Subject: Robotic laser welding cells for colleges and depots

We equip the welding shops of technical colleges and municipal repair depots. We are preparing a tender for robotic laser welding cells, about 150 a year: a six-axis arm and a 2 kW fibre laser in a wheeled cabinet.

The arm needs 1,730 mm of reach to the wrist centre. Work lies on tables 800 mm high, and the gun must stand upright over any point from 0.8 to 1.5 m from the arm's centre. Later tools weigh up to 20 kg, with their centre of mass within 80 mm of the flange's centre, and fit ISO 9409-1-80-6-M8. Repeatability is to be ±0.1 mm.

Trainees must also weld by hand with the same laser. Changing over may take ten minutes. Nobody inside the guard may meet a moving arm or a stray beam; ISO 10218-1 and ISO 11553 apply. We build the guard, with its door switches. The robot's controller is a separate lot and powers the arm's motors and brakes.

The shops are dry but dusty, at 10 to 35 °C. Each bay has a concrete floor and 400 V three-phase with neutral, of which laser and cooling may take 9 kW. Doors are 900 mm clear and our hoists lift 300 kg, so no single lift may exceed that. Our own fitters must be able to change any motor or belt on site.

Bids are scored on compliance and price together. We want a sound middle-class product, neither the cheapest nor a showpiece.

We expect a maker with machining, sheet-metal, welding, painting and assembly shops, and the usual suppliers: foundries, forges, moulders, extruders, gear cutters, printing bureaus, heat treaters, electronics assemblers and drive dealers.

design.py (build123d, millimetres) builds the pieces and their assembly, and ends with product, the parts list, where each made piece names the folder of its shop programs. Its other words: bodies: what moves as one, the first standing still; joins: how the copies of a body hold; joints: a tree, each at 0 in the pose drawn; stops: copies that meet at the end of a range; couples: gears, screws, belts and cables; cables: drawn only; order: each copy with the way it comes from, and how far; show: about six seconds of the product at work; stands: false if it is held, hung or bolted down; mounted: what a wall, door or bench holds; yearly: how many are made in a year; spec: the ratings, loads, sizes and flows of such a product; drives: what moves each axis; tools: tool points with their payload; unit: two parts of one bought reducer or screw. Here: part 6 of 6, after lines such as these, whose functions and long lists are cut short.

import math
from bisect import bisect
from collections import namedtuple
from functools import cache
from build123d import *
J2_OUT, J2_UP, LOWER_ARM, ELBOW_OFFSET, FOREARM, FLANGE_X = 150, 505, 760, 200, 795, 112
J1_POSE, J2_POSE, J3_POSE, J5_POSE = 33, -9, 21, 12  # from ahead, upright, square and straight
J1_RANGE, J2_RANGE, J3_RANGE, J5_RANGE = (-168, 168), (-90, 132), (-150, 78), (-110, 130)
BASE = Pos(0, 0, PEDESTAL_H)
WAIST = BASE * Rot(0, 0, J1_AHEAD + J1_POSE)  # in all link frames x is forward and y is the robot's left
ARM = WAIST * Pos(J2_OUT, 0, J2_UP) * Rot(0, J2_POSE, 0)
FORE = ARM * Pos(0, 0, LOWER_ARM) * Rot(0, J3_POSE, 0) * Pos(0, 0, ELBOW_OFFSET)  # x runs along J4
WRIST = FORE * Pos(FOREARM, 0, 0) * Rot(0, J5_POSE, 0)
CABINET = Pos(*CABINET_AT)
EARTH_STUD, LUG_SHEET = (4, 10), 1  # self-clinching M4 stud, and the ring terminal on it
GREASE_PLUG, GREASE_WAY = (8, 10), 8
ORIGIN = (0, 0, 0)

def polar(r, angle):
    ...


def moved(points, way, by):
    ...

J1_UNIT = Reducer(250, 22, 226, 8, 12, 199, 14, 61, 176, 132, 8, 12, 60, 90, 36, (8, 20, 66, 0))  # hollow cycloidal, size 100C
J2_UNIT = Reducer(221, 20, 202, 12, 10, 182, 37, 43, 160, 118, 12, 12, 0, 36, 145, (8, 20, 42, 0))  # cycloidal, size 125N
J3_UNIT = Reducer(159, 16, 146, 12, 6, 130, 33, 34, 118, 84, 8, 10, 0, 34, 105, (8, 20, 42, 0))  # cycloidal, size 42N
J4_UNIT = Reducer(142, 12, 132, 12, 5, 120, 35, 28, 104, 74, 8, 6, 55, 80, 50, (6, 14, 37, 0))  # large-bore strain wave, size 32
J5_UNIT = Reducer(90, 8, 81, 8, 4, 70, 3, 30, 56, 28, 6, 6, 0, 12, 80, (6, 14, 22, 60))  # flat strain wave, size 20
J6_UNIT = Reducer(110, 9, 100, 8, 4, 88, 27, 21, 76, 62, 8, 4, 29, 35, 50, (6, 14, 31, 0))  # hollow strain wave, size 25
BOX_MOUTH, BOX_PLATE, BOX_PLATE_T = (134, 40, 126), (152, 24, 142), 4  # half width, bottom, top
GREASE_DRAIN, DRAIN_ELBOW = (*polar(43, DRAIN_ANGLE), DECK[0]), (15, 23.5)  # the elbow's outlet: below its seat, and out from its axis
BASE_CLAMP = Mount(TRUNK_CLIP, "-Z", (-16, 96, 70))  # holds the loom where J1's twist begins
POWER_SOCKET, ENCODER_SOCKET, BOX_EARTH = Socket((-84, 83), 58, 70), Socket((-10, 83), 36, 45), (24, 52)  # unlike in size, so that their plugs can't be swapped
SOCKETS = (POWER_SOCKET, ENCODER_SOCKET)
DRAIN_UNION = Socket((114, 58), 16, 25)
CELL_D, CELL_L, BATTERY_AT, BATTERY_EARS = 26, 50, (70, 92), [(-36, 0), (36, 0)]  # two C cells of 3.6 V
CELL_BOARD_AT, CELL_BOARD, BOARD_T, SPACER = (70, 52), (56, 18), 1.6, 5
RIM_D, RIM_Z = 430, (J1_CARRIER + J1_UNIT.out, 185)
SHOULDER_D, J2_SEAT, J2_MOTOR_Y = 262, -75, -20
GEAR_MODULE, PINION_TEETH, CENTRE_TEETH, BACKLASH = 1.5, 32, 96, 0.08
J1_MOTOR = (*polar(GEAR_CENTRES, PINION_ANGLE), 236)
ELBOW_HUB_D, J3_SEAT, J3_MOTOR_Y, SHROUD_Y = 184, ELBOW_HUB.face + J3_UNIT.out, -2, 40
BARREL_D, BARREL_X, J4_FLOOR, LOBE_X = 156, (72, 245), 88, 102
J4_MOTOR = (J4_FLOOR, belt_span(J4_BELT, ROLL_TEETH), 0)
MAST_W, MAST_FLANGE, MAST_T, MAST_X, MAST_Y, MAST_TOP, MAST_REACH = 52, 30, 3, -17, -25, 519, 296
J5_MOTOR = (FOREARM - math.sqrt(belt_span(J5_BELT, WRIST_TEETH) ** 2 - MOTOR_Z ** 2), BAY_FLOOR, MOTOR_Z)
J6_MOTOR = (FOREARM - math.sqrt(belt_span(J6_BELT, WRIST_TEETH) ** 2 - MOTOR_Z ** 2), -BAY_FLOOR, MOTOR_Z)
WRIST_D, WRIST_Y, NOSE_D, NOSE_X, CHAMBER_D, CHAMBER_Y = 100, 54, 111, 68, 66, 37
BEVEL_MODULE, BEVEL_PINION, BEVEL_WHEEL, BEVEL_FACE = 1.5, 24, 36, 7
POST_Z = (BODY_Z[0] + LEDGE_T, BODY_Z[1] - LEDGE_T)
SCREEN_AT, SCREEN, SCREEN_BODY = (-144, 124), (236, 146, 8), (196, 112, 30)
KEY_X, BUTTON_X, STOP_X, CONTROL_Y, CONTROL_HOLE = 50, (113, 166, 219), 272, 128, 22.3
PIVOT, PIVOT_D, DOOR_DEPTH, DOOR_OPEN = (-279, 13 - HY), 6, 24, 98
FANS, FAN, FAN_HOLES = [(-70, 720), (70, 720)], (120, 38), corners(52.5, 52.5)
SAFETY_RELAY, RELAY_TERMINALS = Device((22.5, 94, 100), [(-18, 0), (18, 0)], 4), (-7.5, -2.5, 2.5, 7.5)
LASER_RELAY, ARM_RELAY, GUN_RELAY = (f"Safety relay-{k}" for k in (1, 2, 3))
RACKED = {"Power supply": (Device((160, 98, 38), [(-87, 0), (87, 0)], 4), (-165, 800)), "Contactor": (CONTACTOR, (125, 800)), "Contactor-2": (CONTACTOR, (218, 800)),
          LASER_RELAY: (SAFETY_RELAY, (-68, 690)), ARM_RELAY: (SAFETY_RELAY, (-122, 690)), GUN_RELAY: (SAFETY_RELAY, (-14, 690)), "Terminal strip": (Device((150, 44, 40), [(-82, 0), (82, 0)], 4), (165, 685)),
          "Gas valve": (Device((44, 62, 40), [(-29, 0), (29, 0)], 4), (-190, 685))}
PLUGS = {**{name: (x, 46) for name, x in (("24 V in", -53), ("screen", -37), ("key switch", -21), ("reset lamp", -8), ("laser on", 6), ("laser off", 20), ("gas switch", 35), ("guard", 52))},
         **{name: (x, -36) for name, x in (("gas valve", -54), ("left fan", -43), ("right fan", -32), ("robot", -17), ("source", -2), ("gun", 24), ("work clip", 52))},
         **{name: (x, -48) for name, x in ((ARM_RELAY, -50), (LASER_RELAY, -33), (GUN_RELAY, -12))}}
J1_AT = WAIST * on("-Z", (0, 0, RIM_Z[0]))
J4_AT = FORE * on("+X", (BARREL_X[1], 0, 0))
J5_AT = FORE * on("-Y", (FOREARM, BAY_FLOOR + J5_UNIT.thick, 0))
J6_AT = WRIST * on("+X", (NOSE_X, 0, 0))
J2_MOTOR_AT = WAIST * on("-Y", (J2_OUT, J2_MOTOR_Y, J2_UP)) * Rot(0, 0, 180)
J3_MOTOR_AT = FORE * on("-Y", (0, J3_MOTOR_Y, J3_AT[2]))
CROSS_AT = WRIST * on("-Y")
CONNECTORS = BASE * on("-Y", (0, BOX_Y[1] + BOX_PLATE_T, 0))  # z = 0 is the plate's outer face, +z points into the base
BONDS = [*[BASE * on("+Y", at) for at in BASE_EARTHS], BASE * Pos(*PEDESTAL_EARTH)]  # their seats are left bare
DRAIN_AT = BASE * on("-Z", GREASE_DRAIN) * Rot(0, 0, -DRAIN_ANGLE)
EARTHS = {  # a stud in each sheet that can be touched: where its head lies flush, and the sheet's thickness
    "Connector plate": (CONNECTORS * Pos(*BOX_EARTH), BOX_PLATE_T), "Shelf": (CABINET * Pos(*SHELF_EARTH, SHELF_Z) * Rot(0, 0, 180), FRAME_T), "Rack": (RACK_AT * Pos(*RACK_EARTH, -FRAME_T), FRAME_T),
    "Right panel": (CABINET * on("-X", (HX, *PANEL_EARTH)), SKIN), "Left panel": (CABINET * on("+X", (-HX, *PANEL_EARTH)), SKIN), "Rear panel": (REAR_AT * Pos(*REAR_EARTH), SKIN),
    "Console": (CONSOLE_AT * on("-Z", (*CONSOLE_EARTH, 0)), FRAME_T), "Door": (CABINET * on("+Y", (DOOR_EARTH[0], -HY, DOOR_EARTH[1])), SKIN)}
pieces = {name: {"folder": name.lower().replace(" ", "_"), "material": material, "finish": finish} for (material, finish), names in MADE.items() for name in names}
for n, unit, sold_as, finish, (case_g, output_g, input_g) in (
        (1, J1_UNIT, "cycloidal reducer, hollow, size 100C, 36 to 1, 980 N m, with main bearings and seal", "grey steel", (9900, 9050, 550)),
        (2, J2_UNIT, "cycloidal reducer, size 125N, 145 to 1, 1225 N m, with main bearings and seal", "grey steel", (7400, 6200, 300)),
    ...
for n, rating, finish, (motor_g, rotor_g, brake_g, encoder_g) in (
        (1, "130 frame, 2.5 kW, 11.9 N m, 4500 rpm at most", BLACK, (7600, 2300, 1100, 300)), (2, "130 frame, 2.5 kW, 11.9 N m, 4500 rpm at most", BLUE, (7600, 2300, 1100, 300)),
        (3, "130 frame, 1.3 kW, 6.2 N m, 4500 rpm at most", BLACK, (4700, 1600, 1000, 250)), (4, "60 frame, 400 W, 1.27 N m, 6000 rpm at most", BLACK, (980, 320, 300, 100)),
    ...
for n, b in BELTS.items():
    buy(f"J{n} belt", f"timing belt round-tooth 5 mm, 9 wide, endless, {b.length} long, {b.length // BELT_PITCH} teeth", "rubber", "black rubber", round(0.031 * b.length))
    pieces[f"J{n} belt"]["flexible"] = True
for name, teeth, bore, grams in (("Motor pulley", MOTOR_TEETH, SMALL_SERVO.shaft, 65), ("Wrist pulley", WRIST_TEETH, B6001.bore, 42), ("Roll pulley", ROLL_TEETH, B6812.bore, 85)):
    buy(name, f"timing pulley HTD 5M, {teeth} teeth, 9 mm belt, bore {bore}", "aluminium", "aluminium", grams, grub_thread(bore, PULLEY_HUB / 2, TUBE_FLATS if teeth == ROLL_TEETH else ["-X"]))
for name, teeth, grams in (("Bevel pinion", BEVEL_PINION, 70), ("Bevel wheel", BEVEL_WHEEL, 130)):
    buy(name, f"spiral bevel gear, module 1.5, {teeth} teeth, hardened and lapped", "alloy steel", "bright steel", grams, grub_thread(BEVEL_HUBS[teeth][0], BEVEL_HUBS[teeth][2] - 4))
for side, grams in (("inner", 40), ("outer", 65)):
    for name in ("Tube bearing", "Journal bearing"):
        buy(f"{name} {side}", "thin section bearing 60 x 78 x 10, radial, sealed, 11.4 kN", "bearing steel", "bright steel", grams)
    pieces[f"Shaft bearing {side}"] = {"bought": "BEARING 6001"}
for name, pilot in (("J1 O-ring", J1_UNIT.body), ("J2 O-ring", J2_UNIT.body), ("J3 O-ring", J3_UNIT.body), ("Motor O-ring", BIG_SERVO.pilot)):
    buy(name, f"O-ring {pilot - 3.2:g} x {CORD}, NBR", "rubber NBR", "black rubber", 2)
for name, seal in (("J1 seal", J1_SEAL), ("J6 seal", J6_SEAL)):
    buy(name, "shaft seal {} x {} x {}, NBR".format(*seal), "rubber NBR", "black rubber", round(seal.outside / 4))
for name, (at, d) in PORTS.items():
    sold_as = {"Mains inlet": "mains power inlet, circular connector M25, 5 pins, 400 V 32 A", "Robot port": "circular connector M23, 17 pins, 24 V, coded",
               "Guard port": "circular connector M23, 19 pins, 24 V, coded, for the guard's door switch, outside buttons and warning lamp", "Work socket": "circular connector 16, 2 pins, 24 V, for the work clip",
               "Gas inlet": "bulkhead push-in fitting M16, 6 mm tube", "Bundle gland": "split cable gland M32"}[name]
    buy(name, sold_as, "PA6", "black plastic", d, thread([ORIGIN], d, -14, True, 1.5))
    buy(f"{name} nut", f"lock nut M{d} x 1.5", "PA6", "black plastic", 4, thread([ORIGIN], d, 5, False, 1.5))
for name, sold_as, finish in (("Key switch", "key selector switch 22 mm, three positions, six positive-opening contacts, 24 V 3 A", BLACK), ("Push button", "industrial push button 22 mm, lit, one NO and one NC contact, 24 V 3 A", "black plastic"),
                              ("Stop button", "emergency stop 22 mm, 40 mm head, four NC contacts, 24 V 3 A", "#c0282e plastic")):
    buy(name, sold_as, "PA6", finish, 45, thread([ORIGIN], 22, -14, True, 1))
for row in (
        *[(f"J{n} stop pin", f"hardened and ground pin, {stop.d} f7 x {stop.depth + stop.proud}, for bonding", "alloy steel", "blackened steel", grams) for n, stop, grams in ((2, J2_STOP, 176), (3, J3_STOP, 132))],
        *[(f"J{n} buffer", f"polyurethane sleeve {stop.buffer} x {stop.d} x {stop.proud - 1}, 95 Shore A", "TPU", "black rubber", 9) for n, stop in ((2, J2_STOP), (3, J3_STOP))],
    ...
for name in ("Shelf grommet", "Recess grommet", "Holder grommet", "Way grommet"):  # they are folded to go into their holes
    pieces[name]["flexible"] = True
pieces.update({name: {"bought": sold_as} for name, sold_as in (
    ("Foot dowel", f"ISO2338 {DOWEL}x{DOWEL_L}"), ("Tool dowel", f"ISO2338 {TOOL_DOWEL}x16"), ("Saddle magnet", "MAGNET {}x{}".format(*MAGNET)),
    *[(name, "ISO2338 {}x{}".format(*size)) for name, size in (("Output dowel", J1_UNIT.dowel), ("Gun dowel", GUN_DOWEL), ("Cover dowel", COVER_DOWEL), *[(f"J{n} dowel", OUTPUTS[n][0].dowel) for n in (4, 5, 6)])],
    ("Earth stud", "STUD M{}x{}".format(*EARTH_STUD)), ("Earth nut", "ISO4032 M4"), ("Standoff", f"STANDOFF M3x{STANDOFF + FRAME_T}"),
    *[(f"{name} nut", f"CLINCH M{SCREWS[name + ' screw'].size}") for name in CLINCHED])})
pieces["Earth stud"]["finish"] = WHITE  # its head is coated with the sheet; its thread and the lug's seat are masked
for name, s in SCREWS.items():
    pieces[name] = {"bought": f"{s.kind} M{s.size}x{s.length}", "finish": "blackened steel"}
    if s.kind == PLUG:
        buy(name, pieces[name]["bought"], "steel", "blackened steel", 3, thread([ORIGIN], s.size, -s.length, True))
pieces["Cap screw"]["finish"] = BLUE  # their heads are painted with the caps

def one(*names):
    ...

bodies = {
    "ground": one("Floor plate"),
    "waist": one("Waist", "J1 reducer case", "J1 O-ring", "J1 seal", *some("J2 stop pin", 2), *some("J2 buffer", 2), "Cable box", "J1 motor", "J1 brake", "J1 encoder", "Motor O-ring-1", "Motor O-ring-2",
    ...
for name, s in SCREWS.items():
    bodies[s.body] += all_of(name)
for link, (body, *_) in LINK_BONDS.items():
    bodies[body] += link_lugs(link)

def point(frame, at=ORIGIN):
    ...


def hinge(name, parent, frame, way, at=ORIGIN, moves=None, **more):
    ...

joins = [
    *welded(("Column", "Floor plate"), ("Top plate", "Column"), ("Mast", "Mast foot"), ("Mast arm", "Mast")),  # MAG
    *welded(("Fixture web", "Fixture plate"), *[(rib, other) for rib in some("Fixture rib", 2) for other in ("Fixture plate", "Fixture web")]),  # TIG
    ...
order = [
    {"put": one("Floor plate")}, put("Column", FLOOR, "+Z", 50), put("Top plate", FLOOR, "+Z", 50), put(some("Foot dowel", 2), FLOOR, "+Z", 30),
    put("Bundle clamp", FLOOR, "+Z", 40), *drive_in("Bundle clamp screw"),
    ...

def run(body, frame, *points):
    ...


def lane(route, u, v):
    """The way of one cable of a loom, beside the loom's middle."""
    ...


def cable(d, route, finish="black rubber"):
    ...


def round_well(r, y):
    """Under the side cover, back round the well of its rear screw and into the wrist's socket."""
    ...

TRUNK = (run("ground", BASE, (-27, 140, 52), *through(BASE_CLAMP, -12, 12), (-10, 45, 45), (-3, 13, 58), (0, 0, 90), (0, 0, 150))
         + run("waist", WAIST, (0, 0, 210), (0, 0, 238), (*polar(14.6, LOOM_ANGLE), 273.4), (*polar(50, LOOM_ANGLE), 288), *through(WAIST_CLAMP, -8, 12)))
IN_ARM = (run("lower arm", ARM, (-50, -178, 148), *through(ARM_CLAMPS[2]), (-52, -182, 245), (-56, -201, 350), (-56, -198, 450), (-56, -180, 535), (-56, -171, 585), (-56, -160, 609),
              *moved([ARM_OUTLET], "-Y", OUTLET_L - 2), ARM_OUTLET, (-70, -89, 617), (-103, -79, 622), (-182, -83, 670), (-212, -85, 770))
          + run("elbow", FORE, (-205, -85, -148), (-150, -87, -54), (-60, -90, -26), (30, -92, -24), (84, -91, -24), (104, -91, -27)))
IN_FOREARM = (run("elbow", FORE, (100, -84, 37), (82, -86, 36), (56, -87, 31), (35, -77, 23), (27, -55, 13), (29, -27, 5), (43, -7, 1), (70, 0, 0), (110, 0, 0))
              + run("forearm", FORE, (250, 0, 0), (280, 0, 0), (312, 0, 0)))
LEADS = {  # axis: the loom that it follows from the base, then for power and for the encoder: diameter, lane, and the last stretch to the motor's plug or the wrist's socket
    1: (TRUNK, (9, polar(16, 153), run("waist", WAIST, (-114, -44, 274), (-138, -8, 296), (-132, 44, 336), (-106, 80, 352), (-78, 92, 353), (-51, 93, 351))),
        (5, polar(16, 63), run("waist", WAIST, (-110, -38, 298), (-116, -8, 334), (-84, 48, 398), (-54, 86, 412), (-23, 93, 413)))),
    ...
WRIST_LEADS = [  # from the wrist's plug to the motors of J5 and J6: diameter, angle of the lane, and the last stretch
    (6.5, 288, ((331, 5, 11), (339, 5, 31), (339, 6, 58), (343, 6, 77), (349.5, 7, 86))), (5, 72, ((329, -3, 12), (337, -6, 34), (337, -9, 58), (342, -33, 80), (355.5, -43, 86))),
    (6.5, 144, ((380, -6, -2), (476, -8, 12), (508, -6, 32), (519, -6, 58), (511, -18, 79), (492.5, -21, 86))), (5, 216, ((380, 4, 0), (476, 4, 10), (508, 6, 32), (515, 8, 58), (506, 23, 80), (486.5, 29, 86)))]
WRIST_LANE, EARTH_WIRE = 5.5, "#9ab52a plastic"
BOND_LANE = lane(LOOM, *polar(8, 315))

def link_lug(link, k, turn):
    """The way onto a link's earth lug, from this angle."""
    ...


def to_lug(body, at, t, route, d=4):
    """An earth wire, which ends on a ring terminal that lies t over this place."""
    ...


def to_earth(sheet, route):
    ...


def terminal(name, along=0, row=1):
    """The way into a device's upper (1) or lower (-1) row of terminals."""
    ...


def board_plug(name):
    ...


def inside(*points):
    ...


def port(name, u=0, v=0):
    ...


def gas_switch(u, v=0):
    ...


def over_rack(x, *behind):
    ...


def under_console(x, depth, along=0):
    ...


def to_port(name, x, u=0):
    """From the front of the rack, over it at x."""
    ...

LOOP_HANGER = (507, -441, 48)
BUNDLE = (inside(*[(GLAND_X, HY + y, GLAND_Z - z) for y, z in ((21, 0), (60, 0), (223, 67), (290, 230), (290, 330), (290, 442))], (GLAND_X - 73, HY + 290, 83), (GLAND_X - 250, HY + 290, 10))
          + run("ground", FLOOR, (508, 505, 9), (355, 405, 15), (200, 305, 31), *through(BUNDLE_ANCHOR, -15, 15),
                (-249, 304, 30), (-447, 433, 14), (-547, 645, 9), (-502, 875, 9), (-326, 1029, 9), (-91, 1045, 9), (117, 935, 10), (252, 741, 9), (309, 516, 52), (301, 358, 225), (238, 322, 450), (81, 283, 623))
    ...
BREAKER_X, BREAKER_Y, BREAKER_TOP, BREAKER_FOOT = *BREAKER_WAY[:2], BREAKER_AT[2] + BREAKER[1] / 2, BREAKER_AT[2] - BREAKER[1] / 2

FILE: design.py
# Rails. The robot's controller stands in a cabinet of its own and plugs into the base's two sockets:
#   power socket: 200 V from its six servo amplifiers, J1 and J2 16 A and J3 9 A on contacts of 73 A, J4 and J5 2.8 A and J6 1.6 A on contacts of 22 A, three times these currents at the peak;
#     24 V 4 A from its six brake outputs; one cable to each motor, those of J5 and J6 through the wrist's plug.
#     Its earth contact makes first and breaks last, and has a 6 mm2 wire to the base, as the pedestal has. From the base 2.5 mm2 wires bond the plate, and link after link up to the forearm.
#   encoder socket: 5 V 1 A and a serial pair for each of the six encoders, one cable to each; the backup battery feeds them 3.6 V through the cell board's diodes while the power is off
# Laser cabinet: 400 V, three phases and neutral, 14 A from the mains inlet through the C20 breaker to the terminal strip, which feeds the chiller (4 A), the 24 V 6 A power supply
#   and, through both contactors in series, the laser source (9 A); all in 2.5 mm2. The inlet's earth pin has a 6 mm2 wire of its own, unswitched, to the strip's earth bar.
#   The control board takes 2 A of the 24 V, for the screen, the fans, the gas valve, the gun and the three safety relays. The key switch has off, hand and robot.
#   Emergency stop: two contacts of the stop button go through the robot port to the controller's two emergency stop inputs, which cut the drives.
#   Laser relay, fed at hand and at robot: each of its two channels runs through a contact of the stop button, of the guard's door (guard port) and of the controller's emergency stop output
#     (robot port), which a protective stop leaves closed. It closes on a reset with both contactors dropped, and drives their coils. The key gives that reset to the console's button at hand,
#     and at robot only to the button outside the guard (guard port).
#   Arm relay, fed at robot only: each of its two channels runs through a robot contact of the key and a further contact of the guard's door, and only the outside button resets it.
#     Two of its contacts go through the robot port to the controller's two protective stop inputs, so the arm stands, drives off and brakes on, at hand, at off and with the door open.
#     It is taught under the pendant's enabling switch. The third contact lies in the beam's enable.
#   Gun relay, fed at hand only: one channel is closed by the nozzle on the work that the clip on the work socket holds, the other by the trigger. It closes again only after both have
#     opened, so a stuck contact or a shorted lead locks the beam out.
#   Beam: a laser-on button, on the console or outside the guard, latches a relay on the board and lights the lamps; laser-off or any stop drops it, and lights the off lamp. The source is
#     enabled through the gun's own ready contact, and then by hand through the gun relay, by robot through the arm relay and only while the gun's reed switch lies on the saddle's magnet.
#     The trigger or the robot opens the gas valve; the beam follows 0.9 s later, and the gas stays on for 2 s after it. Without pressure at the gas switch there is no beam.
#   The screen sets the source and the gun's wobble driver by its two serial lines, and the chiller's flow switch lies in the source's interlock.
cables = [
    *[cable(d, [*run("ground", BASE, *[(x + u + (BASE_CLAMP.at[0] - x - u) * gather, y, z + v * spread + drop)
                                       for y, gather, spread, drop in ((206, 0, 1, 0), (190, 0.04, 0.8, -9), (168, 0.3, 0.4, -26))]), *lane(loom, *at), *end])
      for n, (loom, *leads) in LEADS.items() for ((x, z), *_), (d, at, end) in zip(SOCKETS, leads) for u, v in [polar(12, 60 * n)]],
    *[cable(d, lane(IN_FOREARM, *polar(WRIST_LANE, angle)) + run("forearm", FORE, *end)) for d, angle, end in WRIST_LEADS],
    *[cable(2, run("ground", CONNECTORS, (BATTERY_AT[0] + u, BATTERY_AT[1] - CELL_L / 2 - 2, 14), (BATTERY_AT[0] + u, 59, 20), (BATTERY_AT[0] + u, CELL_BOARD_AT[1], 15)), "red plastic") for u in (-14, 14)],
    cable(3, run("ground", CONNECTORS, (*CELL_BOARD_AT, 15), (58, 54, 32), (20, 70, 36), (-4, 81, 32), (*ENCODER_SOCKET.at, 20))),
    cable(5, run("ground", BASE, (-84, 206, 104), (-89, 192, 104), (-100, 183, 102)) + run("ground", BONDS[0], (6, 0, LUG_SHEET + 3)), EARTH_WIRE),
    *[cable(4, route, EARTH_WIRE) for route in (
        run("ground", EARTHS["Connector plate"][0], (-6, 0, BOX_PLATE_T + 2.5), (-20, -2, 10), (-60, -6, 14), (-102, -3, 28)) + link_lug("Base", 0, 0),
        link_lug("Base", 1, 0)[::-1] + run("ground", BASE, (-86, 185, 70), (-58, 168, 56)) + BOND_LANE[:len(TRUNK)] + run("waist", WAIST, (-108, -50, 280), (-130, -20, 266), (-128, 14, 254)) + link_lug("Waist", 0, 225),
        link_lug("Waist", 1, 265)[::-1] + run("waist", WAIST, (-108, -44, 256)) + BOND_LANE[len(TRUNK) + 1:-len(IN_ARM)] + run("lower arm", ARM, (-50, -178, 130), (-48, -158, 139)) + link_lug("Lower arm", 0, 0),
        link_lug("Lower arm", 1, 150)[::-1] + BOND_LANE[1 - len(IN_ARM):] + run("elbow", FORE, (128, -88, -38)) + link_lug("Elbow", 0, 165),
        link_lug("Elbow", 1, 92)[::-1] + round_well(38, -85)[3:],
        lane(IN_FOREARM, *polar(WRIST_LANE, 0)) + run("forearm", FORE, (335, -2, 12), (346, -5, 32), (347, -7, 56), (349, -22, 72), (352, -48, 76), (358, -72, 73)) + link_lug("Forearm", 0, 105))],
    cable(GREASE_WAY, run("ground", DRAIN_AT, *[(x, 0, DRAIN_ELBOW[0]) for x in (DRAIN_ELBOW[1] - 2, 46)]) + run("ground", BASE, (96, 112, 61), (111, 162, 58))
          + run("ground", CONNECTORS, *[(*DRAIN_UNION.at, z) for z in (34, 14)]), "white plastic"),  # J1's old grease
    to_lug("ground", BONDS[2], LUG_SHEET, run("ground", BASE, (-171, 225, 58), (-190, 232, 48), (-202, 216, 36), (-196, 196, 30)), 5),
    # The process bundle holds fibre, water, gas and the gun's lead in one sleeve, which the gland and the gun's butt cap clamp. It bends at a radius of 200 or more. From its clamp on the
    # floor plate it lies in a loop of 3100, of which J1 draws 2500 round the pedestal, and slides in the clips of waist and lower arm, so that J2 and J3 draw on the rest. It is tied fast at
    # the mast's tip; of the loop of 2000 from there J4 and J6 wind 1880 round the forearm, and an elastic cord holds up what is slack. It stays outside the wrist, so that the gun can be
    # taken off for hand welding. The hollow wrist is for a filler wire
    cable(18, BUNDLE),
    cable(5, run("elbow", FORE, (MAST_X + MAST_REACH - 18, MAST_Y - MAST_W / 2, MAST_TOP - 18), (384, -246, 280), moved([LOOP_HANGER], "+Z", 9)[0])),
    cable(14, port("Mains inlet")[::-1] + inside((230, 324, 848), *[(BREAKER_X - 43 + x, BREAKER_Y, BREAKER_TOP + 2 + z) for x, z in (polar(43, a) for a in range(180, -1, -45))], (BREAKER_X, BREAKER_Y, BREAKER_TOP - 4))),
    cable(5, port("Mains inlet", 0, -10)[::-1] + inside((244, 250, 790), (276, -100, 700), (292, -270, 684), (286, -352, 680), (252, -372, 676), (222, -358, 672)) + terminal("Terminal strip", 49, -1), EARTH_WIRE),
    cable(12, inside((BREAKER_X, BREAKER_Y, BREAKER_FOOT + 4), (BREAKER_X, BREAKER_Y, 760), (BREAKER_X, 300, 722), (BREAKER_X, 259, 692), (308, -270, 712), (294, -346, 706), (254, -366, 700), (222, -348, 698)) + terminal("Terminal strip", 49)),
    cable(10, terminal("Terminal strip", -47)[::-1] + inside((112, -384, 708), (92, -418, 760), (100, -412, 812)) + terminal("Contactor", -16)),
    cable(10, terminal("Contactor", 16, -1)[::-1] + inside((154, -407, 766), (187, -421, 766), (221, -407, 766)) + terminal("Contactor-2", 16, -1)),
    cable(10, terminal("Contactor-2", 16)[::-1] + inside((250, -402, 834), (286, -405, 832), (309, -370, 830), (306, -250, 822), (216, 180, 790), (170, 300, 760), (90, 330, 722), (34, 322, 707), (20, 284, 707))),
    cable(10, terminal("Terminal strip", 65, -1)[::-1] + inside((244, -350, 670), (286, -354, 666), (314, -310, 660), (312, -200, 660), (296, 240, 660), (258, 306, 648), (250, 316, 606), (238, 316, 567))),
    cable(8, terminal("Terminal strip", -63)[::-1] + inside((84, -354, 712), (20, -366, 744), (-90, -366, 748), (-192, -352, 756)) + terminal("Power supply", -52, -1)),
    *[to_earth(sheet, terminal("Terminal strip", 16 * k - 63, -1)[::-1] + inside(*way)) for k, (sheet, way) in enumerate((
        ("Rack", [(80, -336, 678)]), ("Shelf", [(140, -356, 646), (250, -356, 640)]), ("Door", [(90, -368, 640), (-40, -384, 628), (-120, -384, 628), (-230, -390, 650)]),
        ("Left panel", [(100, -356, 630), (-70, -356, 628), (-270, -358, 634), (-325, -350, 654), (-348, -336, 636), (-346, -304, 570)]), ("Console", [(140, -372, 690), (76, -378, 760), (70, -362, 880), (10, -326, 960)]),
        ("Rear panel", [(250, -345, 642), (302, -310, 634), (310, -240, 634), (310, 0, 634), (310, 240, 636), (312, 320, 652), (302, 384, 686), (250, 408, 700)]), ("Right panel", [(250, -362, 655), (322, -348, 654), (348, -334, 636), (346, -304, 570)])))],
    cable(4, inside((222, 296, 567), (262, 308, 598), (262, 310, 636), (210, 312, 700), (80, 330, 742), (34, 304, 718), (34, 284, 716))),  # the chiller's flow switch
    cable(4, under_console(SCREEN_AT[0], SCREEN_BODY[2], 40)[::-1] + inside((-98, -240, 876), (-60, 200, 790), (-16, 322, 736), (-4, 304, 702), (-4, 284, 700))),  # the screen's serial line to the source
    *[cable(4, board_plug(name) + end) for name, end in {
        "24 V in": inside((-66, -345, 845), (-104, -345, 841)) + terminal("Power supply", 44),
        "screen": inside((-50, -340, 872)) + under_console(SCREEN_AT[0], SCREEN_BODY[2]),
        **{name: inside((PLUGS[name][0] + 18, -340, 872)) + under_console(x, 40, -4) for name, x in zip(("key switch", "reset lamp", "laser on", "laser off"), (KEY_X, *BUTTON_X))},
        **{name: inside((x + 4, -384, 744), (x, -408, 704), (x, -408, 666)) + terminal(name, RELAY_TERMINALS[0], -1) for name, (device, (x, z)) in RACKED.items() if device is SAFETY_RELAY},
        "gas switch": over_rack(38, (-200, 260, 852)) + gas_switch(0, 17), "guard": to_port("Guard port", 62, -5),
        "gas valve": inside((-76, -346, 760), (-140, -346, 750), (-170, -348, 728)) + terminal("Gas valve", 6),
        **{name: over_rack(PLUGS[name][0] + 12, (x + 30, 300, 830), (x + 30, 385, z + 80), (x + 30, 410, z + 60)) for name, (x, z) in zip(("left fan", "right fan"), FANS)},
        "robot": to_port("Robot port", -8, -5), "source": over_rack(6, (20, 260, 790), (2, 325, 745), (2, 284, 715)),
        "gun": over_rack(32, (-150, 260, 800), (-196, 330, 730)) + port("Bundle gland", 0, 6), "work clip": to_port("Work socket", 50)}.items()],
    *[cable(4, terminal(name, RELAY_TERMINALS[k], row)[::-1] + end) for name, k, row, end in (
        (LASER_RELAY, 0, 1, inside((-78, -404, 750), (-80, -396, 830)) + to_port("Guard port", -74, 0)), (LASER_RELAY, 1, 1, inside((-72, -404, 750), (-72, -396, 830)) + to_port("Robot port", -66)),
        (LASER_RELAY, 2, 1, inside((-60, -404, 750), (40, -384, 876)) + under_console(BUTTON_X[0], 40, 4)), (LASER_RELAY, 3, 1, inside((-48, -404, 746), (150, -380, 880)) + under_console(STOP_X, 45, -4)),
        (LASER_RELAY, 1, -1, inside((-66, -412, 668), (-40, -416, 760), (10, -384, 880)) + under_console(KEY_X, 40, 0)),
        (LASER_RELAY, 2, -1, inside((-50, -408, 660), (86, -398, 752)) + terminal("Contactor", -16, -1)), (LASER_RELAY, 3, -1, inside((-40, -402, 654), (150, -392, 800), (188, -394, 826)) + terminal("Contactor-2", -16)),
        (ARM_RELAY, 0, 1, inside((-130, -404, 750), (-128, -396, 830)) + to_port("Guard port", -124, 5)), (ARM_RELAY, 1, 1, inside((-124, -404, 750), (-120, -396, 830)) + to_port("Robot port", -116, 9)),
        (ARM_RELAY, 3, 1, inside((-104, -404, 750), (-6, -384, 880)) + under_console(KEY_X, 40, 4)))],
    cable(4, under_console(STOP_X, 45, 4)[::-1] + inside((268, -250, 908), (200, 250, 840)) + port("Robot port", 5)),
    cable(7, inside((-210, 294, 702)) + port("Bundle gland"), "#e0b020 plastic"),  # fibre; the spare metres of its ten are left out
    *[cable(12, inside((x, 376, 532), (x + 28, 398 - 4 * k, 550 - 10 * k), (244 + 15 * k, 346 + 2 * k, 598), (245 + 15 * k, 340 + 6 * k, 636 + 16 * k), (x - 18, 320 + 18 * k, 677), (x - 40, 288, 657)), "#2a6fc0 plastic") for k, x in enumerate((120, 160))],  # the source's water
    *[cable(6, inside((x, 376, 532), (x + 18, 393, 553), (277 + 5 * k, 325 + 12 * k, 595), (274 + 7 * k, 324 + 10 * k, 650), (220, 378 + 8 * k, 650), (100, 378 + 8 * k, 627), (-100, 360 + 8 * k, 632), (-178, 340, 680 - 8 * k))
            + port("Bundle gland", 6 - 6 * k, -3 - 3 * k), "#2a6fc0 plastic") for k, x in enumerate((200, 240))],  # the gun's water
    cable(6, port("Gas inlet")[::-1] + inside((-180, 338, 830), (-204, 328, 830), (-228, 338, 830)) + gas_switch(12), "white plastic"),
    cable(6, gas_switch(-12)[::-1] + inside((-276, 180, 800), (-305, -270, 730), (-270, -348, 712), (-220, -350, 708)) + terminal("Gas valve", -10), "white plastic"),
    cable(6, terminal("Gas valve", -10, -1)[::-1] + inside((-220, -350, 665), (-276, -348, 680), (-314, -270, 700), (-316, 0, 702), (-300, 250, 702), (-240, 330, 702)) + port("Bundle gland", -6, 0), "white plastic"),
]

product = {
    "name": "Robotic laser welding cell, 2 kW, with a six-axis arm of 1730 reach",
    "yearly": 150,
    "pieces": pieces,
    "bodies": bodies,
    "joins": joins,

    "joints": [
        # J1, J2 and J3 have buffered stops just past both ends of their ranges; the wrist's axes have the controller's limits
        hinge("J1", "ground", WAIST, "+Z", (0, 0, RIM_Z[0]), "waist", range=[end - J1_POSE for end in J1_RANGE]),
        hinge("J2", "waist", ARM, "+Y", (0, J2_SEAT, 0), "lower arm", range=[end - J2_POSE for end in J2_RANGE]),
        hinge("J3", "lower arm", ARM, "+Y", (0, J3_SEAT, LOWER_ARM), "elbow", range=[end - J3_POSE for end in J3_RANGE]),
        hinge("J4", "elbow", FORE, "+X", (BARREL_X[1], 0, 0), "forearm", range=[-190, 190]),
        hinge("J5", "forearm", WRIST, "+Y", ORIGIN, "wrist", range=[end - J5_POSE for end in J5_RANGE]),
        hinge("J6", "wrist", WRIST, "+X", (NOSE_X, 0, 0), "flange", range=[-190, 190]),
        hinge("J1 input", "waist", J1_AT, "-Z"), hinge("J1 rotor", "waist", WAIST, "+Z", J1_MOTOR),
        hinge("J2 rotor", "waist", J2_MOTOR_AT, "-Z"), hinge("J3 rotor", "elbow", J3_MOTOR_AT, "-Z"),
        hinge("J4 input", "elbow", J4_AT, "+Z"), hinge("J4 rotor", "elbow", FORE, "+X", J4_MOTOR),
        hinge("J5 input", "forearm", J5_AT, "-Z"), hinge("J5 rotor", "forearm", FORE, "+Y", J5_MOTOR),
        hinge("J6 input", "wrist", J6_AT, "+Z"), hinge("cross shaft", "wrist", CROSS_AT, "+Z", (0, 0, WRIST_Y)), hinge("J6 rotor", "forearm", FORE, "-Y", J6_MOTOR),
        hinge("door", "ground", CABINET, "-Z", (*PIVOT, POST_Z[0]), range=[0, DOOR_OPEN], holds_by="hand"),
    ],
    "stops": [{"joint": "door", "at": 0, "between": one("Door", "Door catch")}, {"joint": "door", "at": DOOR_OPEN, "between": one("Door", "Hinge post")}],
    "couples": [
        {"follows": "J1 input", "drive": "J1", "ratio": -J1_UNIT.ratio, "between": one("J1 reducer input", "J1 reducer case"), "unit": True},
        {"follows": "J1 rotor", "drive": "J1 input", "ratio": -CENTRE_TEETH / PINION_TEETH, "between": one("Pinion", "Centre gear")},
        {"follows": "J2 rotor", "drive": "J2", "ratio": J2_UNIT.ratio, "between": one("J2 input gear", "J2 reducer output"), "unit": True},
        {"follows": "J3 rotor", "drive": "J3", "ratio": -J3_UNIT.ratio, "between": one("J3 input gear", "J3 reducer output"), "unit": True},
        *[{"follows": f"J{n} input", "drive": f"J{n}", "ratio": -unit.ratio, "between": one(f"J{n} reducer input", f"J{n} reducer output"), "unit": True} for n, unit in ((4, J4_UNIT), (5, J5_UNIT), (6, J6_UNIT))],
        {"follows": "cross shaft", "drive": "J6 input", "ratio": -BEVEL_WHEEL / BEVEL_PINION, "between": one("Bevel pinion", "Bevel wheel")},
        {"follows": "J4 rotor", "drive": "J4 input", "between": one("Motor pulley-1", "Roll pulley"), "belt": "J4 belt-1"},
        {"follows": "J5 rotor", "drive": "J5 input", "between": one("Motor pulley-2", "Wrist pulley-1"), "belt": "J5 belt-1"},
        {"follows": "J6 rotor", "drive": "cross shaft", "between": one("Motor pulley-3", "Wrist pulley-2"), "belt": "J6 belt-1"},  # this rotor also turns with J5, as its drive says
    ],
    # Overall ratios 108, 145, 105, 80, 64 and 60; each rating is the lesser of motor x ratio x efficiency and the reducer's own.
    "drives": [{"joint": f"J{n}", "by": one(f"J{n} motor", f"J{n} rotor"), "rated": rated, "peak": peak, "speed": speed, "brake": True, **({"with": "J5"} if n == 6 else {})}
               for n, rated, peak, speed in ((1, 980, 2450, 180), (2, 1225, 3060, 180), (3, 412, 1030, 205), (4, 55, 110, 410), (5, 44, 96, 410), (6, 25, 75, 540))],
    "tools": [{"on": "Tool flange-1", "at": point(WRIST, (FLANGE_X, 0, 0)), "payload_kg": 20}],
    "cables": cables,
    "order": order,
    "show": [{"move": {"J1": -35, "J2": 22, "J3": -6, "J5": 28}, "seconds": 1.4},
             {"move": {"J1": -42, "J2": 34, "J3": -4, "J4": 28, "J5": 30, "J6": -45}, "seconds": 0.9},
             {"move": {"J1": -8, "J2": 38, "J3": -11, "J4": -28, "J5": 34, "J6": 45}, "seconds": 2, "steady": True},
             {"move": {"J1": -20, "J2": 10, "J3": -22, "J4": 0, "J5": 45, "J6": -150}, "seconds": 1},
             {"move": {"J1": 0, "J2": 0, "J3": 0, "J4": 0, "J5": 0, "J6": 0}, "seconds": 1.2}],
    "stands": False,
    "mounted": ["Floor plate-1"],  # by four M16 anchors, which the builder supplies; the cabinet stands free on its castors
    "spec": {"grams": 601000, "volts": 400, "watts": 9000},
}
